We've got survey and patrol crews who need a battery-powered drone that flies on a wing but takes off and lands straight up, because they work from forest clearings and river banks with no runway. They want 2.5 hours in the air with 1.5 kg of payload, camera included, at 65 km/h or better. The camera has to give a zoom picture and a heat picture, all the way round and from the horizon to straight down. Take-off mass must stay under 25 kg and span under 3.6 m, or it won't fit the clearings and our permits.

It travels in a van, so nothing longer than 1.4 m once it's taken apart, and two people should put it together by hand without tools. Expect -10 to 35 °C, wet grass, dust, and touchdowns at up to 1 m/s. No propeller may touch the ground, standing or landing. A fault in the battery supply must leave enough power to get down. Use 3 g as the gust load for the wing.

We'll build 60 a year, and I'd like each one to cost us no more than about €18,000 with everything in it. Remember who's building it: we're a small sheet, plastics and machining shop. Nobody here can lay up composites, and at this volume I won't pay for production moulds. Crews will break things in the field, so motors, electronics and camera need to come out without cutting the aircraft open.

# The design

**What 2.5 hours and 25 kg ask for**

I estimate 20 kg for the aircraft, and count 21.5 kg with the whole payload added. In hover each of four rotors then lifts 53 N. A 610 mm propeller needs 456 W ideally for that: 53^1.5 / √(2 × 1.225 × 0.292). Four of them at 55% overall efficiency draw about 3.3 kW, or 73 A at 45.6 V.

Two packs of 45.6 V and 20 Ah hold 1,824 Wh. Hover alone would empty them in 33 minutes, so it gets three minutes per flight. Cruise is estimated at 595 W, still to be tested. 595 W × 2.5 h = 1,488 Wh, and hover takes 170 Wh, which leaves 9%.

**Separate rotors for lifting and for cruising**

Tilting two lift rotors forward would save a motor. But a lift propeller has 7.2 inches of pitch, and at its top speed of 5,500 rpm it advances only 0.183 × 91.7 = 16.8 m/s. I want to cruise at 20 m/s. A coarser blade would spoil the hover, and each tilting pivot would have to carry 90 N.

So four fixed rotors lift and one pusher with 14 inches of pitch drives. The idle lift drives cost 1.85 kg of motors, propellers and controllers. A propeller in the nose would turn in front of the camera.

**A wing that breaks where the booms sit**

The wing spans 3.2 m and has about 0.96 m² of area. At 20 m/s and 21.5 kg it works at a lift coefficient of 0.90. Split in the middle, each half would be 1.6 m long and miss the van limit. I split it at the two booms instead. The centre wing is 1.17 m long over its spigots, and an outer wing is 1.25 m with its joiner.

The joiner is a 25 mm carbon tube with a 1.5 mm wall. At 25 kg and 3 g an outer wing lifts about 198 N, centred 465 mm beyond the end of the centre wing's sleeve. That is 92 N m, or 150 MPa on a section modulus of 614 mm³.

Each boom slides onto two 12 mm steel spigots and is clamped by two thumb screws. Its saddle is nylon and the wing's end rib is plywood, and over 45 K they grow apart by up to 0.9 mm. Only the front spigot's seat is round; the rear seat and the lock pin's hole are slots 2 mm longer than wide.

**Skins without a laminating room**

Moulded laminate would be lighter, but we can't make it, and injection moulds for metre-long skins don't pay at 60 aircraft. The large skins are polycarbonate, formed over a simple tool to 0.75 mm in the wing and 1.5 mm in the pod. Such thin sheet would drum, so routed or sawn foam backs the wing and tail skins.

The wing's spars are laser-cut 5052 aluminium with folded flanges. The pod's frames and the wing's ribs are laser-cut plywood. Shaped fittings are sintered in PA12, which needs no tool. Carbon comes only in bought tubes and propellers. These choices are where the cost aim bites.

**Rotor arms and lift drives**

The arms are carbon tube, 30 × 1.5 mm. Full thrust of 90 N acts 320 mm ahead of the saddle's mouth, which gives 28.8 N m and 32 MPa. The tip moves about 0.7 mm at a modulus of 100 GPa.

At 68 rev/s in hover and a propeller efficiency of 70%, each motor gives 1.5 N m of its rated 1.8. Full thrust needs about 2.6 N m of the 3 N m peak. Two 698 ball bearings carry each shaft. The mounts are turned and milled from 7075, with an 11 mm paddle under the motor.

**Surfaces and camera**

An aileron measures 772 mm by 50 mm on average. At 30 m/s and full throw it asks for about 0.3 N m; its servo and linkage give 1.0 N m continuously. A ruddervator needs about the same and has 1.5 N m. All four servos are one type, each on a screwed cover.

The camera ball holds both cameras. With its mass 5 mm off the axis, 0.2 kg asks for 0.01 N m of the tilt motor's 0.03. Pan has 0.1 N m, turns on a vertical axis and runs endlessly through a slip ring. Four gel buffers of 2.4 N/mm carry the 0.51 kg turret at 22 Hz, so little of the rotors' 68 Hz gets through.

**Keeping the pusher off the grass**

The pusher's radius is 292 mm, and the gear is sized to leave 60 mm under its disc at any blade angle. Parking the blade level would allow shorter legs, but then one sensor fault could break a propeller.

The rear legs are 16 mm carbon tubes with 425 mm free, splayed 52° from the vertical, and give about 13.8 N/mm each. At 25 kg and 1 m/s each stops about 6.5 kg: √(6.5 / 13,800) = 22 mm. The disc lies 1.27 times as far from the nose foot, so it drops 28 mm, plus 6 mm of standing sag. That leaves 26 mm. With the standing load on top, the tube sees about 440 MPa. If one leg has to stop both legs' 13 kg, that becomes about 670 MPa. I have no strength for this tube yet: its maker must vouch for more than that, or the leg needs a thicker wall.

**Power, cables and hoses**

The transition peak is 4 × 42 + 55 + 4 = 227 A, or 114 A per pack. Each pack has its own plug, 150 A fuse and pair of 8 AWG leads. One pack can therefore feed the 73 A hover alone.

10 AWG pairs run through the centre wing and 14 AWG pairs along the arms. Blind-mate plugs join as the wing and booms slide home. The pod-to-wing plugs float 1 mm each way, so they carry no flight load. Two CAN buses reach every motor controller. Two hoses join the pitot probe to the airspeed sensor in the nose.

Motors, servos, packs, cameras, controllers, propellers and carbon tubes are bought.

**Building, rigging and repair**

Frames, trays and longerons go together first, then the keel straps, then the two pod shells. Wing parts are bonded onto the lower skins and closed with the upper ones.

In the field the packs go in first. The centre wing slides 12 mm onto the pod and takes one thumb screw. Then come booms, outer wings and tail, with the propellers already on. For repair, the pusher drive comes out once its propeller, the screwed tail cowl, the wing and the avionics tray are off and its two plugs are pulled from the controller; without plugs its leads would have to be cut. The avionics tray lifts out after two screws once the wing is off and its leads are unplugged, and the turret after one plug and three screws.

**Check against the brief**

- 2.5 hours: to be tested with every change below in place; the sum leaves 9%, or 166 Wh, and their drag and mass must come out of that. At -10 °C the packs can lose more than 9%, so they must be kept warm or made larger; neither is in the model yet.
- 1.5 kg payload: to be tested on the camera deck; the turret takes about 0.5 kg of it.
- 65 km/h: to be tested; designed for 72 km/h.
- Under 25 kg: to be tested on the scales; the estimate is 21.5 kg. Lift thrust is 360 N against 245 N at the full 25 kg.
- Span under 3.6 m: met, 3.2 m.
- Wing at 3 g: to be tested under load; the joiner works at 150 MPa. The centre sleeve, root lugs and wing studs have yet to be calculated.
- Pieces under 1.4 m: met, 1.25 m at most. The legs stay on the pod, which makes it about 0.8 m wide.
- Rigging without tools: met. The airframe needs none. Whether two people can manage it is to be tried. The propellers need a key and a spanner, so they travel fitted, with the lift blades tied across the booms and the pusher level. A boom is then 1.15 m long and 0.61 m wide, which takes more room in the van.
- Camera view: missed astern. Pan is endless and tilt runs from 20° up to 100° down, but looking aft the belly hides everything from the horizon to about 30° below it, and the nose leg hides a strip under that. The aircraft has to turn to look there. Can your crews accept that, or should the turret hang clear below the belly, at a cost in drag and ground clearance, and with the pusher's disc and the legs still in view?
- Propellers clear of the ground: met standing, with 60 mm less about 6 mm of sag. Landing at 1 m/s is to be drop-tested, on one leg too.
- Battery fault: missed in part. Either pack alone can feed the hover, which is to be tested in flight, but both feed one power board, and a short there isn't covered. Each pack must get its own board, and both boards must feed every drive and the avionics through fuses and blocking diodes, whose heat and mass have to be worked out. The model that follows has neither these boards nor the connectors and front legs that I ask for below; all of them must be in before release.
- Repair without cutting: missed in part. Motors, controllers, boards, servos, fuse holders, link antennas and camera come out; they are screwed, plugged, taped or held by peelable silicone. All blind-mate connectors but the floating plugs are bonded in. They must be screwed in instead, with one half of each connector pair at the saddles floating so that they still line up. How flanges, screws and float fit into ribs, frame, saddles and tail couplings has to be worked out.
- -10 to 35 °C, wet and dust: the slots allow for the saddles' growth, drains for the damp; to be tested. Over 45 K the centre wing's skins grow about 2 mm more than the aluminium spars they're glued to, so a glue that takes this has to be found. Boards and controllers behind the open inlets and nacelle slots must be coated or sealed.
- 60 a year in this shop: met as far as tooling goes; nothing is laid up here and no piece needs a production mould. The hours per aircraft still have to be counted.
- €18,000: not costed. All parts and labour must be priced before release. Formed sheet, folded spars, laser-cut plywood and stock tube serve it.

The weak spots are the thin energy reserve and the tall stance. By estimate the aircraft tips over at about 24°, so crews need fairly level ground. River banks seldom offer it, so the need to work from them is missed, and turning rotors can injure someone. Two splayed front legs, faired down to the feet, must replace the nose leg. Their spread, drag and touchdown loads, and the strips they hide from the camera, have to be worked out.

design.py (build123d, millimetres) builds the pieces and their assembly, and ends with product, the parts list, where each made piece names the folder of its shop programs. Its other words: bodies: what moves as one, the first standing still; joins: how the copies of a body hold; joints: a tree, each at 0 in the pose drawn; loops: pins that close a linkage; cables: drawn only; order: each copy with the way it comes from, and how far; show: about six seconds of the product at work; yearly: how many are made in a year; spec: the ratings, loads, sizes and flows of such a product; drives: what moves each axis; tools: tool points with their payload; balances: it walks, flies, swims or balances. Part 1 of 5:

FILE: design.py
"""VTOL fixed-wing hybrid drone: x to port, y aft from the wing's leading edge, z up from the airframe's base line. STANDING sets it on the floor, at z = 0."""

import math
from bisect import bisect
from functools import cache
from itertools import accumulate

from build123d import *


BOND, BUTT = 0.1, 0.08  # glue line; half that between two skins
SEAM = 0.3  # gap round hatches and field joints
PLY, RIB, END_RIB = 4, 3, 6

SPAN, CHORD, TIP_CHORD, SWEEP = 3200, 360, 180, 135
WING_Z, INCIDENCE, DIHEDRAL = 270, 2, 0.5
BOOM_X, BOOM_Z, SADDLE_W = 595, 262, 36
END_X = BOOM_X - SADDLE_W / 2  # the centre wing's end rib, which the saddle is clamped to
CENTRE_HALF = END_X - SEAM
ROOT_X, PANEL = BOOM_X + SADDLE_W / 2 + 0.5, 916.5
SKIN, EDGE, TURN_R = 0.75, 1.0, 2.5  # wall as formed; half the trailing edge; outside radius of the formed edges
# Sections: share of the chord, height in per cent of it
UPPER = ((0, 0), (0.01, 1.8), (0.025, 3.0), (0.05, 4.5), (0.1, 6.5), (0.17, 8.4), (0.28, 10.1), (0.38, 10.6), (0.48, 10.1), (0.6, 8.2), (0.7, 6.0), (0.8, 3.8), (0.9, 1.8), (1, 0))
LOWER = ((0, 0), (0.01, 1.1), (0.025, 1.7), (0.05, 2.3), (0.1, 3.0), (0.17, 3.4), (0.24, 3.5), (0.3, 3.45), (0.35, 3.2), (0.4, 2.8), (0.5, 2.0), (0.6, 1.2), (0.7, 0.4), (0.78, 0), (1, 0))
BELLY_SLOPE, BELLY_END = 0.08, 270  # the flat run of the underside
TIP = ((0, 135, 180, 0), (16, 140, 177, 1), (32, 155, 164, 3), (46, 184, 138, 7), (59, 232, 94, 12), (70, 298, 32, 20))  # x, leading edge, chord, rise
SPIGOT = 10
MAIN_SPAR, AFT_SPAR, BOX_W = 0.15, 0.6, 28
SPAR_T, SPAR_R, BOX_FLANGE, OUTER_FLANGE = 0.8, 1.0, 10, 6
CENTRE_RIB_X, OUTER_RIBS = 85, (265, 490, 760)
LINER, LINER_EDGES, LINER_SHARES, NOSE_SHARE, STRINGER_W = 4, {"upper": 2, "lower": 3, "nose": 3.5}, (0.16, 0.59), 0.04, 14  # rigid foam behind the skins
CENTRE_CORE_END, TRAILING_CORE = 188, (256, 335)
LUG_X, LUG_T, STUD_Y, LUG_HOLE, LUG_THREAD = 45, 10, 78, 14, 11
JOINER_D, JOINER_L, JOINER_Y, JOINER_Z = 25, 540, 125, 11
SLEEVE_D, SLEEVE_L, CENTRE_SLEEVE_D = 28, 272, 32
LOCK_D, LOCK_Y, LOCK_Z, LOCK_IN = 8, 245, 8, 13
BUSH_D, BUSH_L, GROOVE_D, GROOVE_W, LOCK_FLANGE = 14, 21, 6, 4, 12
CENTRE_HOLE, LEAD_IN = 2, 0.8
BALL_PIN = (4, 20, 11, 16)  # ball-lock pin: diameter, grip, head, its height
BOOM_SPIGOTS, BOOM_SPIGOT_D, BOOM_SPIGOT_L, BOOM_SPIGOT_FLANGE, BOOM_SCREW = ((58, 17), (203, 12)), 12, 10, (16, 2), (4, 40, 16, 3.5)
SADDLE_SLIP = 2  # the rear spigot's seat and the lock pin's hole are slots, so much longer than wide: for 0.25 in the rib's pitch and 0.9 of nylon against plywood over 45 K
POWER_PLUG, SERVO_PLUG = (36, 12), (18, 9)
POWER_PLUG_Y, SERVO_PLUG_Y, PLUG_Z, PLUG_L = 88, 178, 10, 12
LOOM_Y, LOOM_HOLE, LOOM_X = 95, 22, 20
LUG_WAY = (92, 14)  # y, z: where the leads pass each root lug
WING_PLUG_X, WING_PLUG_Z, CARRIER_Y, CARRIER_WALL, CARRIER_LOW = 23, -30, 103, 4, -47
FLOAT, FLOAT_FLANGE, RETAINER_T, RETAINER_WAY, RETAINER_SCREWS = 1, (42, 18, 2), 3, (34, 12), (46, 26.6)  # the wing's plugs float so far each way
STUD_SPRING, STUD_WASHER = (16, 4), (18, 2)  # diameter, thickness; the spring is squeezed 0.55 and gives 50 N
RECEIVER, RECEIVER_Y, RECEIVER_Z, WELL_WALL = (38, 12), 172, 22, 2
WING_SCREW_Y, WING_SCREW_Z = 330, 21
LOCK_SCREW, WING_SCREW = (3, 10, 12, 2.5), (6, 30, 24, 5)  # DIN 653: thread, shank, head, its height

# Control surfaces
HINGE_Y, AILERON_FROM, AILERON_L, AILERON_SET, AILERON_THROW = 291, 2, 772, 10, 20
AILERON_SLOPE, COVE_ANGLE, HINGE_GAP = 0.2, 15, 1.5
FACING, CORE_EDGE = 0.5, 1.2  # skin on solid foam
LEAF_W, LEAF_L, LEAF_T, KNUCKLE = 16, 14, 0.8, 1.2
AILERON_HINGES, TAIL_HINGES = (40, 270, 500, 730), (-240, -80, 80, 240)
# Servos and links
SERVO_X, SERVO_Y, TAIL_SERVO_Y = 376, 190, 64.5
SERVO_CASE, SERVO_TOP, SERVO_SHAFT_Y, SERVO_LUG_Y = (28, 36, 15), 9, -9, 21.3
ARM_L, ARM_FACE, BALL_W, LINK_END_L = 18, 13.5, 5, 17
WINDOW, COVER, COVER_SCREWS, COVER_T = (42, 51), (62, 60), (52, 36), 1.2
HORN_H, HORN_FOOT, HORN_T = 14, (32, 26), 1.5
SERVO_LEAD_PLUG, SERVO_INLET = ((10, 7), 6, 5), (-13.2, 10.5)  # latching plugs: section, body, nose; x and z of the servo's socket

# Booms and lift drives
FRONT_Y, REAR_Y, ROTOR_LEAN = -332, 640, 5
ROTOR_ANGLES = (-62, 26, -14, -18)
ARM_D, ARM_WALL = 30, 1.5
SOCKET_ENDS, ARM_PINS, ARM_PIN_D, ARM_PIN_Z = (66, 278), (30, 322), 6, 8
SADDLE = ((-12, 17.8, -17.8, 17.8, 2), (6, 18.8, -18.4, 22.5, 2.5), (28, 20, -18.6, 32, 3.6), (62, 20.5, -18, 41.5, 4.6), (135, 20.5, -15.5, 48, 5), (180, 20.5, -15.5, 46, 5), (236, 20.5, -16.5, 34, 4.5), (290, 19.8, -18, 22.5, 3.3), (330, 18.6, -18, 19, 2.4), (366, 17.8, -17.8, 17.8, 2))  # y, half width, bottom, top, fullness
CUFF_L = 48  # the saddle's ends are pieces of their own
MOUNT_D, MOUNT_NOSE, PADDLE_END, ARM_STOP, MOUNT_END = 35, -24, 37, 43, 69
PADDLE_TOP, PADDLE_T, SHOULDER_R, MOUNT_PIN_D, MOUNT_PIN_Y, CLIP_HOLE = 4, 11, 2, 4, 56, 14
LEAD_WINDOW, TAIL_GROOVE, WAY_END = 16, (6, 3.5), 46  # the leads' ways under the paddle
STUB_BOSS_D, STUB_BOSS_END = 25, -65
CUP_R, CUP_DEPTH, CUP_ROUND, CUP_RIM, SHELL = 37, 34, 17, 3.5, 1.5
NACELLE = ((8, 27, -31, 21.5), (32, 27, -31, 22), (56, 25.5, -28.5, 21.5), (80, 20.5, -22, 19.3), (105, 16.4, -16.4, 16.4))  # y, half width, bottom, top
NACELLE_SCREW = (22, 45)
LIFT_MOTOR, CRUISE_MOTOR = (35, 34, 24, 28), (29, 66, 12, 14)  # radius, height, slots, magnets
MOTOR_CIRCLE, HUB_CIRCLE, SHAFT_D, PILOT_D = 32, 20, 8, 6
BEARING_698, BEARING_6800 = (8, 11.5, 19, 6), (10, 12.9, 19, 5)  # bore, inner ring, outside, width
PRESS = 0.02  # interference of a bearing's seat
LIFT_PROP_R, PUSHER_R, HUB_D, HUB_T, PUSHER_HUB_T, PROP_PLATE_T = 305, 292, 30, 9, 14, 2
DRIVE_PIN, INDEX_MAGNET, ANGLE_SENSOR, SENSOR_SCREW_X = (3, 12), (6, 2.5), (36, 14, 3.5), 14  # for parking the pusher level
# Blades: share of the radius, chord, pitch angle, thickness, leading edge ahead and up
LIFT_BLADE = ((0.03, 20, 2, 6.5, 10, 5), (0.13, 25, 14, 5.5, 11, 8), (0.24, 46, 18, 5, 15, 9), (0.35, 56, 15, 4.5, 17, 9), (0.55, 47, 11, 3.6, 16, 8), (0.78, 35, 8, 2.8, 13, 7), (0.93, 26, 7, 2, 9, 7), (1, 13, 6, 1.4, 0, 10))
PUSHER_BLADE = ((0.03, 20, 8, 9, 10, 8.5), (0.15, 27, 34, 7.5, 11, 15), (0.35, 40, 30, 5.5, 15, 17), (0.55, 39, 21, 4.2, 15, 14), (0.78, 30, 15, 3, 11, 11), (1, 12, 12, 1.4, 2, 8))
ESC, ESC_AT = (30, 56, 16), (0, 3, -25.8)
FEED_PLUG, FEED_Z, PHASE_PLUG, PHASE_AT, PHASE_SOCKET_L, PHASE_PITCH = ((15, 9), 8, 6), 11.5, ((16, 8), 8, 6), (-19.3, 9), 10, 4.5  # on the controller
TUB_DROP, COIL = 45, (10, 30, 2, 190)  # the controller's leads are coiled in the arm: radius, pitch, turns, start

# Tail
TAIL_Y, TAIL_CHORD, TAIL_ANGLE, TAIL_L, APEX_R = 965, 180, 24, 560, 90
TAIL = ((0, 0), (0.01, 1.5), (0.04, 3.1), (0.1, 4.7), (0.19, 5.4), (0.35, 5.4), (0.53, 5.4), (0.58, 5.1), (0.62, 4.67), (0.8, 2.46), (1, 0))
TAIL_HINGE_Y, TAIL_TAPER, TAIL_THROW, TAIL_STUB = 128, 7, 25, 31
TAIL_SPAR_D, TAIL_SPAR_Y, TAIL_CORE_END, TAIL_WEB_Y = 12, 22, 113, 123
TAIL_ROOT = ((-62, 9), (-25, 11.2), (40, 12), (100, 11.6), (150, 8.6), (195, 2.5))  # y, radius
APEX_LOCK_Y, APEX_DOWEL_Y = 68, 112
STUB_D, TAIL_TUBE_D, TAIL_TUBE_L = 20, 16, 245
COUPLING_Y, FERRULE_L, COUPLING_BORE, PLUG_FLANGE, NUT_D, NUT_L = 778, 26, 14, 3, 25, 27
COUPLING_THREAD, RING_GROOVE = 12, (17.6, -19.5, 2.1)

# Pod: y, half width, keel, widest line, crown, fullness below, waist
POD = ((-494, 6.5, 214.5, 221, 227.5, 2, 0), (-480, 15, 211, 221.5, 234, 2, 0), (-455, 26, 205, 222, 242, 2, 0), (-400, 46, 192, 224, 257, 2, 0), (-340, 63, 174, 225, 271, 2.1, 0), (-290, 73, 148, 226, 280, 2.5, 0.02),
       (-230, 80, 107, 226, 287, 3.2, 0.06), (-170, 83, 66, 226, 292, 4.4, 0.08), (-120, 84, 45, 226, 296, 5.6, 0.06), (-60, 84, 42, 226, 300, 6, 0.04), (10, 84, 42, 226, 304, 6, 0.03), (130, 84, 42, 226, 299, 6, 0.03),
       (220, 84, 42, 226, 294, 6, 0.03), (290, 81, 45, 224, 288, 5.6, 0.03), (350, 72, 72, 219, 277, 4, 0.03), (420, 55, 126, 211, 259, 2.6, 0.02), (500, 35, 168, 203, 238, 2, 0))
POD_WALL, KEEL_DRAFT = 1.5, 0.035
NOSE_Y, CAP_Y, HATCH_END, FAIRING_END, SPINE_Y, SEAT_END, POD_END = -494, -450, -92, 65, 216, 372, 500
SILL_Z, SEAT_RAMP, SEAT_R, FAIRING_HALF = 228, (-25, 22), 10.5, 84
INLET_Y, INLET_L, INLET_Z, INLET_H, INLET_DEPTH = -104, 74, 194, 28, 13
VENT_Y, VENT_D = 408, 22
PITOT_Z, PITOT_D, PITOT_TIP, PITOT_L, PITOT_BUSH = 221, 6, -600, 158, (13, 22, 9, 16)
STREAMER = ((158, 0, 0), (125, -1, -1), (92, -2, -2), (60, -2, -5), (32, -5, -13), (12, -14, -34))  # z, x, y
# Inside the pod
NOSE_FRAME_Y, HATCH_FRAME_Y, MAIN_FRAME_Y, REAR_FRAME_Y, LEG_FRAME_Y, FIREWALL_Y, FIREWALL_T = -236, -92, 131, 304, 374, 443, 3
COWL_Y, BULKHEAD_Y, BULKHEAD_T, BULKHEAD_WAY, FIREWALL_D, FIREWALL_CIRCLE, NUT_RING = 435, 415, 9, 66, 88, 78, (90, 2)
CLINCH = {3: (4.2, 6.3, 1.5), 4: (5.4, 7.9, 2)}  # self-clinching nuts by thread: shank, body, its height
SEAM_STRAP, LIMBER, DRAIN = (30, 1.5), (8, 18), (4, 20, 110)  # strap: width, thickness; limber holes and drain: diameter, x, y
FLOOR_Z, SHELF_Z, DECK_Z = 72, 142, 211
TABS, MIDDLE_TAB, OUTER_TABS, KEEL_TAB = (30, 30), (0, 46), (42, 24), (54, 66)  # x and width; the keel's from and to
TRAY_W, TRAY_ARM, TRAY_END, RAIL_Y, RAIL_SCREW, NUT_STRIP = 114, 15, 259, 248, (48, 253.5), (112, 11, 1.5)
LONGERON, LONGERON_X = 10, 68
FRONT_BRIDGE_TOP, REAR_BRIDGE_TOP, BRIDGE_T, BRIDGE_Y, REAR_BRIDGE_Y, KEY_SLIDE = -19, -13.8, 2.5, (36, 126), (268, 302, 346), 12
FRONT_BOLTS, REAR_BOLTS, BOLT_HOLE = (50, 112), (285,), 3.2
PACK, PACK_Y, PACK_PAD, PACK_HANDLE, STRAP, STRAP_X = (120, 215, 64), 21.5, (110, 208, 2), (25, 130), (25, 1.2), 40
PACK_PLUG, PACK_POLE_X, PACK_SIGNAL_Z, FUSE, FUSE_AT = ((40, 20), 36, 14), 9, 7, (60, 24, 20), (32, 72)
MAGNET_D, HATCH_MAGNET, FAIRING_MAGNET, HATCH_DOWEL = 8, (72, -130), (72, -72), (67, -250)
HATCH_STUDS, HATCH_STUD, HATCH_SOCKET = ((41, -385), (62, -300)), (8, 6, 3.8, 5.2), (8, 4, 11, 1.5)  # stud: flange, shank, neck, ball; socket: diameter, bore, flange, its height
LEAD_X, LEAD_Z, LEAD_HOLE, LOOM_Z, NOSE_LOOM_AT = 68, (114, 128), 8, 166, (66, 188)
POWER_BOARD, POWER_HOLES, POWER_T, POWER_Y, STANDOFF = (108, 104), (98, 94), 2.4, 194, 10
CRUISE_ESC_Y = 276
CASE, CASE_Y, CASE_WALL, CASE_FLOOR, CASE_HOLES, LID_T = (112, 80, 32), 205, 2, 3, (102, 70), 1.5
FLIGHT_BOARD, FLIGHT_HOLES, FLIGHT_Z, PCB_T, BOARD_CORNER = (92, 62), (84, 54), 16, 1.6, 4
BATTERY_VOLTS, TERMINAL_GAP = 45.6, 14  # twelve cells; M5 screw terminals
PRESS_FIT = (5, 2.54, 1.5, 13)  # M6 battery terminals: rows of pins, their pitch and holes, side
LIFT_AMPS, CRUISE_AMPS, SERVO_AMPS = 42, 55, 1.8  # peaks
SUPPLY_LOOMS = {"supply": ["+12VP", "+12VP", "+5V", "+5V", "TEMPERATURE", "GND", "GND", "GND", "GND", "VOLTAGE"], "second supply": ["+12VS", "+12VS", "GND", "GND"]}  # latched Micro-Fit, 5 A a contact
CASE_NOTCH = (70, 15)
# Gel buffers, shear modulus 0.06 MPa. Four of 1.6 N/mm carry the case's 0.28 kg at 24 Hz, four of 2.4 N/mm the turret's 0.51 kg at 22 Hz; of the rotors' 68 Hz they pass a seventh
CASE_BUFFER_D, GIMBAL_BUFFER_D, BUFFER_BASE, BUFFER_GEL, BUFFER_CAP, BUFFER_STUD = 10, 12, 5, 10, 2, 6
BUFFER_H = BUFFER_BASE + BUFFER_GEL + BUFFER_CAP
SOCKET_PEGS, PEG_Y, PEG_D = {"supply": 3.85, "second supply": 0, "port wing": 2.35, "starboard wing": 2.35}, -27.3, 3  # Micro-Fit: each side of a socket's middle
POWER_PLUGS = {"battery plus": (38, 16), "battery minus": (38, -10), "port wing": (28, -35), "starboard wing": (-28, -35), "cruise": (20, 43), "supply": (5, -46.5), "second supply": (-11.5, -46.5)}
FLIGHT_PLUGS = {"supply": (5.5, -32), "second supply": (-10.5, -32), "port wing": (25.5, -32), "starboard wing": (-25.5, -32), "camera": (-27.5, 30), "nose": (-12.5, 30), "cruise": (1, 30), "packs": (13.5, 30), "computer": (-41, 0), "link": (41, 0)}
THRUST_Z, PUSHER_ANGLE = 203, 10

# Landing gear, long enough to keep the pusher's whole disc off the ground
TIP_CLEARANCE = 60
GROUND_Z = THRUST_Z - PUSHER_R - TIP_CLEARANCE
FOOT_Y, FOOT_D, FOOT_H, FOOT_SPIGOT = HATCH_FRAME_Y + PLY / 2, 36, 30, (12, 6)
FOOT_SEAT_Z = GROUND_Z + FOOT_H
NOSE_SADDLE, NOSE_SADDLE_Y, NOSE_SADDLE_LAND, NOSE_LEG_WALL = (96, 104), -70, 14, 3.5
NOSE_LEG = ((FOOT_SEAT_Z, FOOT_Y, 38, 40), (FOOT_SEAT_Z + 26, FOOT_Y, 20, 36), (0, -82, 28, 52), (24, -76, 52, 76), (50, NOSE_SADDLE_Y, 124, 136))  # z, y, width, length
HARDPOINT_W, HARDPOINT_TOP, HARDPOINT_RIBS, HARDPOINT_PITCH = 100, 66, 3, 34  # over the nose leg, below the battery straps
LEG_D, LEG_L, LEG_SOCKET, LEG_SPLAY, LEG_X, LEG_Y = 16, 480, 55, 52, 390, 390
LEG_BORE, LEG_BLOCK_WALL, LEG_BLOCK_Z = 12, 4, (121, 173)
LEG_FAIRING_L, LEG_FAIRING_TAIL, LEG_FAIRING_WALL, LEG_FAIRING_GAP = 250, 44, 1, 6

# Camera
BALL_Y, BALL_Z, BALL_R, DRUM_HALF = -299, 144, 48, 28
WELL = ((-361, 167), (-350, 179), (-333, 183), (-314, 180.5), (-298, 172.5), (-281, 158), (-264, 140), (-250, 124), (-241, 108))  # y, z: the edge of its opening in the belly
BALL_FACE, BEZEL_D, PANE_T = 42, 46, 1.5
GLASS_D, GERMANIUM_D, THERMAL_Z, THERMAL_LENS = 27, 11, -15, 9
YOKE_TOP, PLATE_T, YOKE_SCREWS, GIMBAL_BUFFERS = 60, 2, (76, 32), (68, 68)
PAN_HUB_PILOT, PAN_HUB_CIRCLE, PAN_LEAD, TURRET_PLUG, TURRET_SOCKET_L = 22, 32, (-15, 3.1), ((16, 8), 8, 6), 10  # the pan motor's lead: x, hole for its sleeve
PAN_MOTOR, TILT_MOTOR, TILT_MOTOR_X = (20, 17, 13, 28), (14, 13.5, 5, 16), 19.5  # radius, height, bore, screw circle
CAP_D, CAP_X, CAMERA, CAMERA_Z = 26, 43, (31, 54, 31), 6

LOW, HIGH = (Align.CENTER, Align.CENTER, Align.MIN), (Align.CENTER, Align.CENTER, Align.MAX)
CUT, KEEP = Mode.SUBTRACT, Mode.INTERSECT
sin, cos, tan = (lambda a, f=f: f(math.radians(a)) for f in (math.sin, math.cos, math.tan))


# ---------------------------------------------------------------- curves and bodies


def curve(table, x):
    """The row of a table at x, on curves through its rows that never overshoot them."""
    k = min(max(bisect([r[0] for r in table], x) - 1, 0), len(table) - 2)
    h = table[k + 1][0] - table[k][0]
    t = (x - table[k][0]) / h
    row = []
    for c in range(1, len(table[0])):
        rates = [(table[i + 1][c] - table[i][c]) / (table[i + 1][0] - table[i][0]) for i in (max(k - 1, 0), k, min(k + 1, len(table) - 2))]
        p, q = (2 * a * b / (a + b) if a * b > 0 else 0 for a, b in zip(rates, rates[1:]))
        row.append((1 + 2 * t) * (1 - t) ** 2 * table[k][c] + t * (1 - t) ** 2 * h * p + t * t * (3 - 2 * t) * table[k + 1][c] + t * t * (t - 1) * h * q)
    return row


def steps(a, b, count):
    return [a + (b - a) * k / count for k in range(count + 1)]


def superellipse(angle, fullness):
    c, s = cos(angle), sin(angle)
    r = (abs(c) ** fullness + abs(s) ** fullness) ** (-1 / fullness)
    return r * c, r * s


def evenly(point, count):
    """Angles from keel to crown at which point(angle) is evenly spaced."""
    fine = steps(-90, 90, 180)
    spots = [point(a) for a in fine]
    run = [0, *accumulate(math.dist(a, b) for a, b in zip(spots, spots[1:]))]
    found = [(min(bisect(run, s) - 1, 179), s) for s in steps(0, run[-1], count)]
    return [fine[i] + (s - run[i]) / (run[i + 1] - run[i]) for i, s in found]


def spline(points):
    return Edge.make_spline([Vector(*p) for p in points], parameters=list(range(len(points))))


def closed(*runs):
    """A face from splines through runs of points, joined by straight lines."""
    edges = [spline(run) for run in runs if len(run) > 1]
    edges += [Edge.make_line(a[-1], b[0]) for a, b in zip(runs, runs[1:] + runs[:1]) if math.dist(a[-1], b[0]) > 1e-5]
    return Face(Wire(edges))


def skinned(rows):
    """A solid, symmetric about x = 0, through half sections that run from keel to crown at rising y."""
    half = Face.make_surface_from_array_of_points(rows, 0.05, min_deg=3, max_deg=3)
    faces = [half, half.mirror(Plane.YZ)]
    ends = [Face(Wire([f.edges().sort_by(Axis.Y)[k] for f in faces])) for k in (0, -1)]
    return Solid(Shell(faces + ends)).fix()


def outline(points, plane=Plane.XY):
    with BuildSketch(plane) as sketch:
        with BuildLine():
            Polyline(*points, close=True)
        make_face()
    return sketch.sketch


def turned(profile):
    """The section of a round piece about z: radius, z."""
    return outline(profile, Plane.XZ)


def revolved(profile):
    with BuildPart() as piece:
        revolve(turned(profile), Axis.Z)
    return piece.part


def slab(x, y, z):
    return Solid.make_box(x[1] - x[0], y[1] - y[0], z[1] - z[0], Plane((x[0], y[0], z[0])))


def rod(d, start, end):
    way = Vector(end) - Vector(start)
    return Solid.make_cylinder(d / 2, way.length, Plane(start, z_dir=way))


def mirrored(part):
    with BuildPart() as piece:
        add(part)
        mirror(about=Plane.YZ, mode=Mode.REPLACE)
    return piece.part


def flat(sketch, thickness):
    """A piece cut from sheet, about its middle plane."""
    with BuildPart() as piece:
        extrude(sketch, amount=thickness / 2, both=True)
    return piece.part


def folded(web, thickness, radius, flanges):
    """A web on z = 0 with flanges folded up: each from, to (anticlockwise along the web's edge), angle, straight length."""
    with BuildPart() as piece:
        extrude(web, amount=thickness, dir=(0, 0, 1))
        for a, b, angle, length in flanges:
            along = (Vector(b) - Vector(a)).normalized()
            arc = lambda r, turn, more=0: (r * sin(turn) + more * cos(turn), thickness + radius - r * cos(turn) + more * sin(turn))
            inner, outer = radius, radius + thickness
            with BuildSketch(Plane(a, x_dir=(along.Y, -along.X, 0), z_dir=-along)):
                with BuildLine():
                    for r in (inner, outer):
                        ThreePointArc(arc(r, 0), arc(r, angle / 2), arc(r, angle))
                    Line(arc(inner, 0), arc(outer, 0))
                    Polyline(arc(inner, angle), arc(inner, angle, length), arc(outer, angle, length), arc(outer, angle))
                make_face()
            extrude(amount=math.dist(a, b), dir=along)
    return piece.part


def grid(size):
    return [(i * size[0] / 2, j * size[1] / 2) for j in (-1, 1) for i in (1, -1)]


def circle(d, count, start=45):
    return [(d / 2 * cos(start + 360 * k / count), d / 2 * sin(start + 360 * k / count)) for k in range(count)]


# ---------------------------------------------------------------- frames of the links


def across(place):
    """The same place on the starboard side."""
    (x, y, z), (a, b, c) = place.position, place.orientation
    return Location((-x, y, z), (a, -b, -c))


def pair(place):
    return [place, across(place)]


def turned_over(place):
    """Both places of a piece that is symmetric about its own z = 0."""
    return [place, across(place) * Rot(0, 180, 0)]


def at(place, *point):
    return tuple((place * Pos(*point)).position)


def way(place, *direction):
    return tuple(Vector(at(place, *direction)) - place.position)


ON_SIDE, ON_END = Plane.YZ.location, Plane.XZ.location  # a rib's and a frame's sheet
TO_PORT, AFT, UPSIDE_DOWN = Rot(0, 90, 0), Rot(-90, 0, 0), Rot(180, 0, 0)  # where a round piece's z points
WING = Pos(0, 0, WING_Z) * Rot(-INCIDENCE, 0, 0)
OUTER = WING * Pos(ROOT_X, 0, 0) * Rot(0, -DIHEDRAL, 0)
BOOM = Pos(BOOM_X, 0, BOOM_Z)
NACELLES = [*pair(BOOM * Pos(0, FRONT_Y, 0) * Rot(0, -ROTOR_LEAN, 0)), *pair(BOOM * Pos(0, REAR_Y, 0) * Rot(0, -ROTOR_LEAN, 180))]
MOTORS = [place * Pos(0, 0, PADDLE_TOP) for place in NACELLES]
ROTORS = [place * Rot(0, 0, angle) for place, angle in zip(MOTORS, ROTOR_ANGLES)]
CRUISE = Pos(0, FIREWALL_Y + FIREWALL_T, THRUST_Z) * AFT
PUSHER = CRUISE * Rot(0, 0, PUSHER_ANGLE)
COUPLINGS = pair(BOOM * Pos(0, COUPLING_Y, 0) * AFT)
TAIL_FOOT = BOOM * Pos(0, TAIL_Y, 0) * Rot(0, TAIL_ANGLE, 0)
TAILS = pair(TAIL_FOOT * Pos(-TAIL_STUB - TAIL_L / 2, 0, 0))
APEX = Pos(0, TAIL_Y, BOOM_Z + BOOM_X * tan(TAIL_ANGLE) - APEX_R / cos(TAIL_ANGLE))
APEX_STRAIGHT = BOOM_X / cos(TAIL_ANGLE) - TAIL_STUB - TAIL_L - APEX_R * tan(TAIL_ANGLE)
BALL = Pos(0, BALL_Y, BALL_Z)
AVIONICS = Pos(0, CASE_Y, SHELF_Z + PLY + BUFFER_H)
POWER = Pos(0, POWER_Y, FLOOR_Z + PLY + STANDOFF)
LEGS = pair(Pos(LEG_X, LEG_Y, GROUND_Z + LEG_D - 1) * Rot(0, -LEG_SPLAY, 0))
STANDING = Pos(0, 0, -GROUND_Z)


# ---------------------------------------------------------------- wing


@cache
def by_root(table):
    return [(s**0.5, z) for s, z in table]


def height(table, chord, share):
    """Of a skin's outside above the chord plane."""
    root = max(share, 0) ** 0.5
    return chord * curve(by_root(table), root)[0] / 100 + EDGE * math.tanh(10 * root)


def foil(table, chord, inset=0.0, first=0.0, last=1.0):
    """One side of a section from the nose aft, as (y, z) with z up, moved in by inset."""
    points = []
    for root in steps(first**0.5, last**0.5, 44):
        a, b = max(root - 0.002, 0) ** 2, (root + 0.002) ** 2
        tangent = Vector(chord * (b - a), height(table, chord, b) - height(table, chord, a)).normalized() if root else Vector(0, 1)
        points.append((chord * root**2 + inset * tangent.Y, height(table, chord, root**2) - inset * tangent.X))
    return points


def section(chord, inset=0.0, first=0.0, last=1.0, nose=(0, 0), tables=(UPPER, LOWER)):
    """A whole section in a sketch's plane, between two shares of the chord."""
    top, bottom = ([(nose[0] + y, nose[1] + up * z) for y, z in foil(table, chord, inset, first, last)] for table, up in zip(tables, (1, -1)))
    return closed(top, bottom[::-1])


def station(x):
    """Leading edge and chord of the outer wing, x from its root."""
    return SWEEP * x / PANEL, CHORD + (TIP_CHORD - CHORD) * x / PANEL


def half_body(table, up, stations, inset):
    """What lies between a skin and the chord plane; inside the skin it reaches past that plane. Stations: x, leading edge, chord."""
    faces = []
    for x, nose, chord in stations:
        points = [(x, nose + y, up * z) for y, z in foil(table, chord, inset, last=1 - inset / chord)]
        faces.append(closed(points, [(x, points[-1][1] + 0.2, -3 * up)], [(x, points[0][1] - 0.2, -3 * up)]))
    if stations[0][1:] == stations[1][1:]:
        return Solid.extrude(faces[0], (stations[1][0] - stations[0][0], 0, 0))
    return Solid.make_loft([f.outer_wire() for f in faces], ruled=True)


def skin(up, outside, room):
    with BuildPart() as piece:
        add(outside)
        add(room, mode=CUT)
        split(bisect_by=Plane.XY.offset(up * BUTT), keep=Keep.TOP if up > 0 else Keep.BOTTOM)
    return piece.part


def centre_body(table, up, inset=0.0, past=0.0):
    return half_body(table, up, [(side * (CENTRE_HALF + past), 0, CHORD) for side in (-1, 1)], inset)


def outer_body(table, up, inset=0.0, past=0.0):
    """With the cove for the aileron, whose walls lean for its travel and for draft. Beside it the upper skin turns down with a radius."""
    end = AILERON_FROM + AILERON_L + 2 + inset
    cove = []
    for z in (-4, 40):
        front = HINGE_Y - HINGE_GAP - inset - z * tan(COVE_ANGLE)
        cove.append(Wire.make_polygon([(-50, front, up * z), (end + z * tan(3), front, up * z), (end + z * tan(3), 2 * CHORD, up * z), (-50, 2 * CHORD, up * z)]))
    body = half_body(table, up, [(x, *station(x)) for x in (-past, PANEL + past)], inset).cut(Solid.make_loft(cove, ruled=True))
    turns = [e for e in body.edges() if e.center().Y > HINGE_Y and e.center().X < PANEL - 1 and all(v.Z > 0 for v in e.vertices())]
    return body.fillet(TURN_R - inset, turns) if up > 0 else body


def tail_body(up, inset=0.0, past=0.0):
    return half_body(TAIL, up, [(side * (TAIL_L / 2 - BOND + past), 0, TAIL_CHORD) for side in (-1, 1)], inset)


def servo_window(x, y):
    with BuildSketch() as sketch:
        with Locations((x, y)):
            RectangleRounded(*WINDOW, 2.5)
    return sketch.sketch


def underside(y):
    return -BELLY_SLOPE * (BELLY_END - y) - EDGE


AILERON_BAY = Pos(SERVO_X, SERVO_Y, underside(SERVO_Y)) * Rot(math.degrees(math.atan(BELLY_SLOPE)), 0, 0)
TAIL_BAY = Pos(0, TAIL_SERVO_Y, -height(TAIL, TAIL_CHORD, TAIL_SERVO_Y / TAIL_CHORD))
COVER_HOLE, PILOT_HOLE, SERVO_FRAME_T, SCREW_BOSS = 2.5, 1.7, 5, (6, 6.5)
CENTRE_LOWER_HOLES = [*((side * x, y, d) for side in (1, -1) for x, y, d in ((LUG_X, STUD_Y, 8.5), (LOOM_X, LOOM_Y, LOOM_HOLE), (END_X - LOCK_IN, LOCK_Y, 5))), (0, WING_SCREW_Y, 6.6)]
SPINE_POST_D, SPINE_HOLE = 14, 14.5


@cache
def make_centre_upper_skin():
    with BuildPart() as piece:
        add(skin(1, centre_body(UPPER, 1), centre_body(UPPER, 1, SKIN, 5)))
        add(rod(SPINE_HOLE, (0, WING_SCREW_Y, 0), (0, WING_SCREW_Y, 20)), mode=CUT)
    return piece.part


def receiver_hole():
    return lighten([(0, RECEIVER_Y, RECEIVER[0] + 1)])


@cache
def make_centre_lower_skin():
    *bores, screw = [rod(d, (x, y, -20), (x, y, 20)) for x, y, d in CENTRE_LOWER_HOLES]
    with BuildPart() as piece:
        add(skin(-1, centre_body(LOWER, -1).cut(screw), centre_body(LOWER, -1, SKIN, 5)))
        add(bores, mode=CUT)
        extrude(receiver_hole(), amount=-20, mode=CUT)
    return piece.part


@cache
def make_port_upper_skin():
    return skin(1, outer_body(UPPER, 1), outer_body(UPPER, 1, SKIN, 5))


def with_bay(part, bay):
    with BuildPart() as piece:
        add(part)
        extrude(servo_window(bay.position.X, bay.position.Y), amount=-30, mode=CUT)
        add([rod(COVER_HOLE, at(bay, x, y, -2), at(bay, x, y, 2)) for x, y in grid(COVER_SCREWS)], mode=CUT)
    return piece.part


@cache
def make_port_lower_skin():
    return with_bay(skin(-1, outer_body(LOWER, -1), outer_body(LOWER, -1, SKIN, 5)), AILERON_BAY)


def make_starboard_upper_skin():
    return mirrored(make_port_upper_skin())


def make_starboard_lower_skin():
    return mirrored(make_port_lower_skin())


def make_port_tip():
    with BuildPart() as piece:
        loft([Plane.YZ.offset(x) * section(chord, nose=(nose, rise)) for x, nose, chord, rise in TIP])
        extrude(Plane.YZ * section(TIP_CHORD, SKIN + 2 * BOND, 0.004, 0.8, (SWEEP, 0)), amount=SPIGOT, dir=(-1, 0, 0))
        rooms = ((-SPIGOT - 1, *TIP[0][1:]), *TIP[:4])
        loft([Plane.YZ.offset(x) * section(chord, 2.2, 0.06, 0.72, (nose, rise)) for x, nose, chord, rise in rooms], ruled=True, mode=CUT)
    return piece.part


def make_starboard_tip():
    return mirrored(make_port_tip())


def channel(start, end, facing, flange, where):
    """A spar between two plan points, its flanges toward facing (1 aft, -1 forward) and bonded to both skins. where(x): leading edge and chord.
    Gives the web's corners, the flanges and its place in the wing."""
    along = (Vector(end) - Vector(start)).normalized() * -facing
    out = along.cross(Vector(0, 0, 1))
    origin, length = Vector(start if facing < 0 else end), math.dist(start, end)
    reach = SPAR_T + SPAR_R
    edges = []
    for table, up in ((LOWER, -1), (UPPER, 1)):

        def inside(run, ahead):
            x, y, _ = origin + along * run + out * ahead
            nose, chord = where(x)
            return height(table, chord, (y - nose) / chord)

        slope = sum(inside(run, reach + flange) - inside(run, reach) for run in (0, length)) / 2 / flange
        angle = round(90 - math.degrees(math.atan(slope)))
        slope = tan(90 - angle)
        ends = [(run, up * (min(inside(run, reach + s) - slope * s for s in steps(-1, flange, 11)) - (SKIN + BOND + reach) * math.hypot(1, slope))) for run in (0, length)][::-up]
        edges.append((*ends, angle, flange))
    return [p for edge in edges for p in edge[:2]], edges, Plane(origin, x_dir=along, z_dir=out).location


SPAR_ENDS = (END_RIB + 1.6, PANEL - SPIGOT - RIB - 1.6)


def outer_spar(share, facing):
    ends = [(x, station(x)[0] + share * station(x)[1]) for x in SPAR_ENDS]
    return channel(*ends, facing, OUTER_FLANGE, station)


def centre_spar(y, facing):
    half = END_X - END_RIB - BOND
    return channel((-half, y), (half, y), facing, BOX_FLANGE, lambda x: (0, CHORD))


BOX_FRONT, BOX_REAR = MAIN_SPAR * CHORD - BOX_W / 2, MAIN_SPAR * CHORD + BOX_W / 2
SPARS = {"box front": centre_spar(BOX_FRONT, 1), "box rear": centre_spar(BOX_REAR, -1), "centre aft": centre_spar(AFT_SPAR * CHORD, 1), "main": outer_spar(MAIN_SPAR, -1), "aft": outer_spar(AFT_SPAR, 1)}


def spar(name):
    return folded(outline(SPARS[name][0]), SPAR_T, SPAR_R, SPARS[name][1])


def make_front_box_channel():
    return spar("box front")


def make_rear_box_channel():
    return spar("box rear")


def make_centre_aft_spar():
    return spar("centre aft")


def make_port_main_spar():
    return spar("main")


def make_port_aft_spar():
    return spar("aft")


def make_starboard_main_spar():
    return mirrored(spar("main"))


def make_starboard_aft_spar():
    return mirrored(spar("aft"))


def rib_outline(x, thickness, front, rear):
    """The wing's inside at a rib, from front to rear; x from the outer wing's root, or None in the centre wing."""
    with BuildSketch() as sketch:
        with Locations(((front + rear) / 2, 0)):
            Rectangle(rear - front, 100)
        for nose, chord in [(0, CHORD)] if x is None else [station(x + side * thickness / 2) for side in (-1, 1)]:
            add(section(chord, SKIN + BOND, last=0.95, nose=(nose, 0)), mode=KEEP)
    return sketch.sketch


def lighten(spots):
    with BuildSketch() as sketch:
        for y, z, d in spots:
            with Locations((y, z)):
                Circle(d / 2)
    return sketch.sketch


def plug_window(size, y, z=PLUG_Z):
    with BuildSketch() as sketch:
        with Locations((y, z)):
            RectangleRounded(size[0] + 2 * BOND, size[1] + 2 * BOND, 2)
    return sketch.sketch


SLEEVE_HOLE, CENTRE_SLEEVE_HOLE = SLEEVE_D + 2 * BOND, CENTRE_SLEEVE_D + 2 * BOND


@cache
def make_centre_end_rib():
    with BuildSketch() as sketch:
        add(rib_outline(None, END_RIB, 0, 335))
        add(lighten([(JOINER_Y, JOINER_Z, CENTRE_SLEEVE_HOLE), (LOCK_Y, LOCK_Z, BUSH_D + 2 * BOND), *((y, z, BOOM_SPIGOT_D + 2 * BOND) for y, z in BOOM_SPIGOTS), (24, 4, 16), (170, 13, 20)]), mode=CUT)
        add(plug_window(POWER_PLUG, POWER_PLUG_Y), mode=CUT)
    return flat(sketch.sketch, END_RIB)


@cache
def make_centre_rib():
    with BuildSketch() as sketch:
        add(rib_outline(None, RIB, BOX_REAR + BOND, AFT_SPAR * CHORD - BOND))
        add(lighten([(JOINER_Y, JOINER_Z, CENTRE_SLEEVE_HOLE), (POWER_PLUG_Y, PLUG_Z, 30), (163, 13, 32), (197, 12, 25)]), mode=CUT)
    return flat(sketch.sketch, RIB)


def between(front, rear):
    """The band of a section's sketch from front to rear."""
    return outline([(front, -60), (rear, -60), (rear, 60), (front, 60)])


def hollow_of(chord, front, rear, tables=(UPPER, LOWER)):
    """What lies inside the liners."""
    with BuildSketch() as sketch:
        add(section(chord, SKIN + BOND + LINER, 0.9 * front / chord, 1.03 * rear / chord, tables=tables))
        add(between(front, rear), mode=KEEP)
    return sketch.sketch


@cache
def core_section(name):
    """Of the foam profiles in the centre wing and the tail."""
    with BuildSketch() as sketch:
        if name == "nose":
            add(rib_outline(None, 0, 0, NOSE_SHARE * CHORD))
        elif name == "centre":
            add(rib_outline(None, 0, BOX_REAR + BOND, CENTRE_CORE_END))
            add(hollow_of(CHORD, BOX_REAR, JOINER_Y - LINER / 2) + hollow_of(CHORD, JOINER_Y + LINER / 2, CENTRE_CORE_END - LINER), mode=CUT)
            add(lighten([(JOINER_Y, JOINER_Z, CENTRE_SLEEVE_HOLE + LINER + 1)]))
            with Locations((JOINER_Y, 0)):
                Rectangle(5 * LINER, 2 * (JOINER_Z - LINER / 2))
            add(lighten([(JOINER_Y, JOINER_Z, CENTRE_SLEEVE_HOLE)]), mode=CUT)
        elif name == "trailing":
            add(rib_outline(None, 0, *TRAILING_CORE))
            add(hollow_of(CHORD, TRAILING_CORE[0] + LINER, HINGE_Y), mode=CUT)
        else:
            add(tail_section(SKIN + BOND, last=0.7))
            add(between(0, TAIL_CORE_END), mode=KEEP)
            add(hollow_of(TAIL_CHORD, TAIL_SPAR_Y + TAIL_SPAR_D / 2 + LINER, TAIL_CORE_END - LINER, (TAIL, TAIL)), mode=CUT)
            add(lighten([(TAIL_SPAR_Y, 0, TAIL_SPAR_HOLE)]), mode=CUT)
    return sketch.sketch


CORE_END = END_X - END_RIB - BOND
CORE_L = {"nose": 2 * CORE_END, "centre": CORE_END - CENTRE_RIB_X - RIB / 2 - BOND, "trailing": CORE_END - SPINE_HOLE, "tail": TAIL_L - 2 * SPIGOT - 2 * SEAM}


def core(name):
    with BuildPart() as piece:
        extrude(Plane.YZ * core_section(name), amount=CORE_L[name] / 2, both=True)
    return piece.part


def make_centre_nose_strip():
    """Both skins lap onto it at the leading edge."""
    return core("nose")


def make_centre_core():
    """Backs both skins and holds the sleeve; the leads run in its open front."""
    return core("centre")


def make_trailing_core():
    return core("trailing")


def make_receiver_well():
    """Stands between the skins at the wing's crest, clear of the spars; the receiver goes in from below, up to a ledge."""
    bore, ledge = RECEIVER[0] + 2 * BOND, RECEIVER_Z + RECEIVER[1]
    with BuildPart() as piece:
        add(rod(bore + 2 * WELL_WALL, (0, RECEIVER_Y, -20), (0, RECEIVER_Y, 50)))
        add(slab((-WELL_WALL / 2, WELL_WALL / 2), (BOX_REAR, CHORD), (-20, 50)))
        add(slab((-CENTRE_RIB_X + RIB, CENTRE_RIB_X - RIB), (RECEIVER_Y - WELL_WALL / 2, RECEIVER_Y + WELL_WALL / 2), (-20, 50)))
        extrude(Plane.YZ * rib_outline(None, 0, JOINER_Y + CENTRE_SLEEVE_D / 2 + 1, AFT_SPAR * CHORD - BOND), amount=CENTRE_RIB_X, both=True, mode=KEEP)
        add([rod(bore, (0, RECEIVER_Y, -20), (0, RECEIVER_Y, ledge)), rod(bore - 10, (0, RECEIVER_Y, 0), (0, RECEIVER_Y, 50))], mode=CUT)
        add([rod(28, (side * 52, RECEIVER_Y - 2, 14), (side * 52, RECEIVER_Y + 2, 14)) for side in (1, -1)], mode=CUT)
        add(slab((-12, -5), (JOINER_Y, RECEIVER_Y), (-20, -3)), mode=CUT)
    return piece.part


RETAINER_Y = MAIN_FRAME_Y - PLUG_L


def make_plug_carrier():
    """Bonded under both root lugs. Each plug floats in its window, with its flange in a recess behind the retainer, and finds its socket as the wing slides aft."""
    half, face = LUG_X + LUG_T / 2, MAIN_FRAME_Y - SEAM
    with BuildPart() as piece:
        add(slab((-half, half), (RETAINER_Y, face), (CARRIER_LOW, 0)))
        add([slab(sorted((side * (half - CARRIER_WALL), side * half)), (CARRIER_Y, face), (CARRIER_LOW, 0)) for side in (1, -1)])
        extrude(Plane.YZ * section(CHORD, -BOND), amount=half + 1, both=True, mode=CUT)
        for size, depth in ((POWER_PLUG, PLUG_L), (FLOAT_FLANGE, FLOAT_FLANGE[2] + SEAM)):
            with BuildSketch(Plane.XZ.offset(-RETAINER_Y)):
                with Locations(*[(side * WING_PLUG_X, WING_PLUG_Z) for side in (1, -1)]):
                    RectangleRounded(size[0] + 2 * FLOAT, size[1] + 2 * FLOAT, 2)
            extrude(amount=-depth, mode=CUT)
        add([rod(PILOT_HOLE, (x, RETAINER_Y, WING_PLUG_Z + z), (x, face - 3, WING_PLUG_Z + z)) for x, z in grid(RETAINER_SCREWS)], mode=CUT)
    return piece.part


def make_plug_retainer():
    """Takes the push on both floating plugs, and lets their leads through."""
    with BuildPart() as piece:
        with BuildSketch():
            RectangleRounded(2 * (LUG_X + LUG_T / 2 - CARRIER_WALL - SEAM), RETAINER_SCREWS[1] + 6, 2)
            with Locations((WING_PLUG_X, 0), (-WING_PLUG_X, 0)):
                RectangleRounded(*RETAINER_WAY, 2, mode=CUT)
            with Locations(*grid(RETAINER_SCREWS)):
                Circle(COVER_HOLE / 2, mode=CUT)
        extrude(amount=RETAINER_T)
    return piece.part


STUD_SEAT = -height(LOWER, CHORD, STUD_Y / CHORD) + SKIN + BOND


@cache
def make_root_lug():
    """Takes the pod's weight from a stud into sleeve and box spar."""
    with BuildSketch() as sketch:
        add(rib_outline(None, LUG_T, BOX_REAR + BOND, JOINER_Y + 26))
        add(lighten([(JOINER_Y, JOINER_Z, CENTRE_SLEEVE_HOLE), (*LUG_WAY, LOOM_HOLE)]), mode=CUT)
    with BuildPart() as piece:
        add(flat(sketch.sketch, LUG_T))
        add(rod(5, (STUD_Y, -20, 0), (STUD_Y, STUD_SEAT + LUG_HOLE, 0)), mode=CUT)
    return piece.part


def make_cable_bush():
    """Keeps the leads off the root lug; z = 0 is under its flange."""
    r, wall = LOOM_HOLE / 2 - BOND, 1
    return revolved([(r - wall, 1), (r - wall, -LUG_T - 1), (r - 0.4, -LUG_T - 1), (r, -LUG_T), (r, 0), (r + 1.5, 0), (r + 1.5, 1)])


def dropped(x):
    """Joiner, pin and plug stay level while the outer wing rises."""
    return -x * tan(DIHEDRAL)


@cache
def make_root_rib():
    drop = dropped(END_RIB / 2)
    with BuildSketch() as sketch:
        add(rib_outline(END_RIB / 2, END_RIB, 0, HINGE_Y - 8))
        add(lighten([(JOINER_Y, JOINER_Z + drop, SLEEVE_HOLE), (LOCK_Y, LOCK_Z + drop, LOCK_D + 2 * BOND), *((y, z, BOOM_SCREW[2] + 1) for y, z in BOOM_SPIGOTS), (26, 4, 16), (88, 10, 24)]), mode=CUT)
        add(plug_window(SERVO_PLUG, SERVO_PLUG_Y, PLUG_Z + drop), mode=CUT)
    return flat(sketch.sketch, END_RIB)


RIB_TAB = 44  # where the sleeve rib passes through the liners
RIB_SLOT, SERVO_NOTCH = (OUTER_RIBS[0], JOINER_Y, RIB + 5, RIB_TAB + 6), (SERVO_X, SERVO_Y + 10, COVER[0] + 10, COVER[1] + 26)
LINER_WINDOWS = {"upper": [RIB_SLOT], "lower": [RIB_SLOT, SERVO_NOTCH]}

def on_plane(plane, x, y):
    n, o = plane.z_dir, plane.origin
    return o.Z - (n.X * (x - o.X) + n.Y * (y - o.Y)) / n.Z


def inside_skin(x, share, up):
    """A point on the glue line inside the outer wing's upper (1) or lower (-1) skin."""
    nose, chord = station(x)
    y, z = foil(UPPER if up > 0 else LOWER, chord, SKIN + BOND, share, share)[0]
    return Vector(x, nose + y, up * z)


def liner_base(corners, out, edge):
    """A liner's flat back, edge behind its corners; z points toward the skin."""
    (a, b), (c, d) = corners
    normal = (c + d - a - b).cross(b + d - a - c).normalized()
    normal *= math.copysign(1, normal.dot(Vector(out)))
    return Plane(min((a, b, c, d), key=normal.dot) - normal * edge, x_dir=c + d - a - b, z_dir=normal)


@cache
def liner_layout(name):
    """Of the foam in the outer wing: its flat back, its plan on that, and the stretches of skin that it lies on (up, first share, last share)."""
    if name == "stringer":
        ends = (2 * END_RIB, SPAR_ENDS[1])
        middle = [(station(x)[0] + AFT_SPAR * station(x)[1] + OUTER_FLANGE + HINGE_Y - 6) / 2 for x in ends]
        corners = [[Vector(x, y + side * STRINGER_W / 2, underside(y + side * STRINGER_W / 2) + SKIN + BOND) for side in (-1, 1)] for x, y in zip(ends, middle)]
        base, faces = liner_base(corners, (0, 0, 1), 0), [(1, AFT_SPAR, 0.82)]
    elif name == "nose":
        corners = [[inside_skin(x, NOSE_SHARE, up) for up in (-1, 1)] for x in SPAR_ENDS]
        base, faces = liner_base(corners, (0, -1, 0), LINER_EDGES[name]), [(-1, 1.1 * NOSE_SHARE, 0), (1, 0, 1.1 * NOSE_SHARE)]
    else:
        up = 1 if name == "upper" else -1
        corners = [[inside_skin(x, share, up) for share in LINER_SHARES] for x in SPAR_ENDS]
        base, faces = liner_base(corners, (0, 0, up), LINER_EDGES[name]), [(up, LINER_SHARES[0] - 0.01, LINER_SHARES[1] + 0.01)]
    spot = lambda point: tuple(base.to_local_coords(point))[:2]
    with BuildSketch() as plan:
        add(outline([spot(p) for p in (*corners[0], *corners[1][::-1])]))
        for x, y, length, width in LINER_WINDOWS.get(name, ()):
            add(outline([spot(Vector(x + u, y + v, on_plane(base, x + u, y + v))) for u, v in ((-length / 2, -width / 2), (length / 2, -width / 2), (length / 2, width / 2), (-length / 2, width / 2))]), mode=CUT)
    return base, plan.sketch, faces


@cache
def liner(name):
    base, plan, _ = liner_layout(name)
    ends = [Plane.YZ.offset(x) * section(station(x)[1], SKIN + BOND, last=0.9, nose=(station(x)[0], 0)) for x in (0, PANEL)]
    with BuildPart() as piece:
        extrude(plan, amount=CHORD / 8, dir=(0, 0, 1))
        add(base.to_local_coords(Solid.make_loft([end.outer_wire() for end in ends], ruled=True)), mode=KEEP)
    return piece.part


def make_port_upper_liner():
    return liner("upper")


def make_port_lower_liner():
    return liner("lower")


def make_port_nose_strip():
    """Both skins lap onto it at the leading edge."""
    return liner("nose")


def make_port_stringer():
    """Ties the skins between the aft spar and the aileron's cove."""
    return liner("stringer")


def make_starboard_upper_liner():
    return mirrored(liner("upper"))


def make_starboard_lower_liner():
    return mirrored(liner("lower"))


def make_starboard_nose_strip():
    return mirrored(liner("nose"))


def make_starboard_stringer():
    return mirrored(liner("stringer"))


def outer_rib(k):
    """Between the spars' webs and the liners' backs; round the sleeve it reaches the skins."""
    x = OUTER_RIBS[k]
    (nose, chord), (inner_nose, inner_chord) = station(x + RIB / 2), station(x - RIB / 2)
    front, rear = nose + MAIN_SPAR * chord + BOND / 2, inner_nose + AFT_SPAR * inner_chord - BOND / 2
    back = lambda name, y, up: (y, on_plane(liner_layout(name)[0], x, y) - up * BOND)
    spots = [[(JOINER_Y, JOINER_Z + dropped(x), SLEEVE_HOLE), (SERVO_PLUG_Y - 14, 10, 18), (200, 10, 16)], *[[(nose + s * chord, 0.03 * chord, 0.055 * chord) for s in (0.25, 0.38, 0.51)]] * 2][k]
    with BuildSketch() as sketch:
        add(outline([back("lower", front, -1), back("lower", rear, -1), back("upper", rear, 1), back("upper", front, 1)]))
        if k == 0:
            add(rib_outline(x, RIB, JOINER_Y - RIB_TAB / 2, JOINER_Y + RIB_TAB / 2))
        add(lighten(spots), mode=CUT)
    return flat(sketch.sketch, RIB)


@cache
def make_sleeve_rib():
    return outer_rib(0)


@cache
def make_middle_rib():
    return outer_rib(1)


@cache
def make_aileron_rib():
    return outer_rib(2)


TIP_RIB_X = PANEL - SPIGOT - BOND - RIB / 2


@cache
def make_tip_rib():
    with BuildSketch() as sketch:
        add(rib_outline(TIP_RIB_X, RIB, 0, SWEEP + 0.85 * TIP_CHORD))
        add(lighten([(SWEEP + s * TIP_CHORD, 6, 13) for s in (0.26, 0.38, 0.5)]), mode=CUT)
    return flat(sketch.sketch, RIB)


def tube(d, bore, length, holes=(), nose=0.0, mouths=0.0):
    """A tube or washer along z; holes: diameter, z, offset in y. nose chamfers its far end, mouths its bore."""
    with BuildPart() as piece:
        with BuildSketch():
            Circle(d / 2)
            Circle(bore / 2, mode=CUT)
        extrude(amount=length)
        rims = lambda size: piece.edges().filter_by(GeomType.CIRCLE).filter_by(lambda e: abs(2 * e.radius - size) < 1e-6).sort_by(Axis.Z)
        if nose:
            chamfer(rims(d)[-1], nose)
        if mouths:
            chamfer(rims(bore), mouths)
        for hole, z, y in holes:
            add(rod(hole, (-d, y, z), (d, y, z)), mode=CUT)
    return piece.part


def lock_pin_profile(length, groove_at=None):
    """With a groove for the thumb screw's tip, or else with a flange."""
    r, g = LOCK_D / 2 - 0.025, GROOVE_D / 2
    if groove_at:
        near, far = groove_at - GROOVE_W / 2, groove_at + GROOVE_W / 2
        foot = [(0, 0), (r, 0), (r, near), (g, near), (g, far), (r, far)]
    else:
        foot = [(0, -2), (LOCK_FLANGE / 2, -2), (LOCK_FLANGE / 2, 0), (r, 0)]
    return [*foot, (r, length - 1), (r - 1, length), (CENTRE_HOLE / 2, length), (0, length - CENTRE_HOLE / 2)]


WING_PIN_X, WING_PIN_L, APEX_PIN_IN = ROOT_X + END_RIB + BOND, 62, 16
WING_PIN_HOLE, CROSS_HOLE = WING_PIN_X - END_X + LOCK_IN, BALL_PIN[0] + 0.1
APEX_PIN = (35, APEX_PIN_IN + BOND + LOCK_IN)  # length, groove


def make_wing_lock_pin():
    """The ball-lock pin passes through it and through its bush."""
    with BuildPart() as piece:
        revolve(turned(lock_pin_profile(WING_PIN_L)), Axis.Z)
        add(rod(CROSS_HOLE, (-LOCK_D, 0, WING_PIN_HOLE), (LOCK_D, 0, WING_PIN_HOLE)), mode=CUT)
    return piece.part


def make_apex_lock_pin():
    return revolved(lock_pin_profile(*APEX_PIN))


def bush_profile():
    r, bore = BUSH_D / 2, LOCK_D / 2
    return [(bore + 0.5, 0), (r, 0), (r, BUSH_L), (bore, BUSH_L), (bore, 0.5)]


def make_lock_bush():
    with BuildPart() as piece:
        revolve(turned(bush_profile()), Axis.Z)
        add(rod(LOCK_SCREW[0], (0, 0, LOCK_IN), (BUSH_D, 0, LOCK_IN)), mode=CUT)
    return piece.part


def make_wing_bush():
    with BuildPart() as piece:
        revolve(turned(bush_profile()), Axis.Z)
        add(rod(CROSS_HOLE, (-BUSH_D, 0, LOCK_IN), (BUSH_D, 0, LOCK_IN)), mode=CUT)
    return piece.part


def make_ball_lock_pin():
    """Its two balls stand out behind the bush until the button is pressed."""
    d, grip, head, tall = BALL_PIN
    r = d / 2 - 0.02
    with BuildPart() as piece:
        revolve(turned([(0, -grip - 5), (r - 0.5, -grip - 5), (r, -grip - 4.5), (r, 0), (4, 0), (4, tall - 7), (head / 2, tall - 6), (head / 2, tall - 4), (2.5, tall - 4), (2.5, tall), (0, tall)]), Axis.Z)
        with Locations(*[(side * (r - 0.35), 0, -grip - 0.7) for side in (1, -1)]):
            Sphere(0.8)
    return piece.part


def boom_spigot_profile():
    """z = 0 is the end rib's inner face."""
    r, bore, (flange, thick), end = BOOM_SPIGOT_D / 2 - 0.04, BOOM_SCREW[0] / 2, BOOM_SPIGOT_FLANGE, END_RIB + BOOM_SPIGOT_L
    return [(bore, -thick), (flange / 2, -thick), (flange / 2, 0), (r, 0), (r, end - LEAD_IN), (r - LEAD_IN, end), (bore, end)]


def make_boom_spigot():
    return revolved(boom_spigot_profile())


def thumb_screw(d, length, head, head_h):
    edge = 0.12 * d
    return revolved([(0, -length), (d / 2 - edge, -length), (d / 2, edge - length), (d / 2, 0), (head / 2, 0), (head / 2, head_h - edge), (head / 2 - edge, head_h), (0, head_h)])


def make_grommet():
    """About the skin's middle; its coned inner lip pushes through the hole."""
    bore, groove, rim, gap, lip = LOOM_HOLE / 2 - 2.5, LOOM_HOLE / 2, LOOM_HOLE / 2 + 2, 0.6, 2.2
    return revolved([(bore, -lip), (rim, -lip), (rim, -gap), (groove, -gap), (groove, gap), (groove + 0.8, gap), (groove - 0.5, lip + 1), (bore, lip + 1)])


STUD_NECK, STUD_NECK_D, STUD_HEAD, STUD_THREAD, TOMMY_D = STUD_SEAT - FRONT_BRIDGE_TOP + BRIDGE_T, 8, (14, 5), 9.5, 2
STUD_RAMP = (1.5, 0.8)  # the lead-in on the head's rim: width, rise
TOMMY_Z = STUD_NECK + (STUD_HEAD[1] + STUD_RAMP[1]) / 2
STUD_RELIEF = (3.9, 2)


def stud_profile():
    neck, r, h, (root, relief) = STUD_NECK_D / 2, STUD_HEAD[0] / 2, STUD_NECK + STUD_HEAD[1], STUD_RELIEF
    return [(0, -STUD_THREAD), (2, -STUD_THREAD), (2.5, 0.5 - STUD_THREAD), (2.5, -relief), (root / 2, -relief), (root / 2, 0), (neck, 0), (neck, STUD_NECK), (r - STUD_RAMP[0], STUD_NECK), (r, STUD_NECK + STUD_RAMP[1]), (r, h - 0.5), (r - 0.5, h), (0, h)]


def make_wing_stud():
    """Its head rides under a keyhole and squeezes the spring, which keeps it hard against the bridge, the way the pod hangs in flight. The cross hole takes a tommy bar."""
    with BuildPart() as piece:
        revolve(turned(stud_profile()), Axis.Z)
        add(rod(TOMMY_D, (0, -STUD_HEAD[0], TOMMY_Z), (0, STUD_HEAD[0], TOMMY_Z)), mode=CUT)
    return piece.part


def plug_nose(size, wall):
    """Its slanted sides key it."""
    w, h, key = size[0] / 2 - wall, size[1] / 2 - wall, size[1] / 6
    return outline([(-w, -h), (w, -h), (w - key, h), (key - w, h)])


def connector(size, male, length=PLUG_L, nose=6):
    """A half along z: its face on z = 0, its body behind. Nose and mouth have a lead-in."""
    with BuildPart() as piece:
        with BuildSketch():
            RectangleRounded(*size, 2)
        extrude(amount=-length)
        extrude(plug_nose(size, 1.7 if male else 1.5), amount=nose if male else -nose - 0.5, dir=(0, 0, 1), mode=Mode.ADD if male else CUT)
        top = piece.faces().sort_by(Axis.Z)[-1]
        chamfer(top.edges() if male else top.inner_wires()[0].edges(), size[1] / 10 if male else 0.7)
    return piece.part


def make_floating_plug():
    with BuildPart() as piece:
        add(connector(POWER_PLUG, True))
        with BuildSketch(Plane.XY.offset(-PLUG_L)):
            RectangleRounded(*FLOAT_FLANGE[:2], 2)
        extrude(amount=FLOAT_FLANGE[2])
    return piece.part


BARB, CATCH = 0.7, 1.5  # a latch's height over the nose, and its face behind the socket's mouth
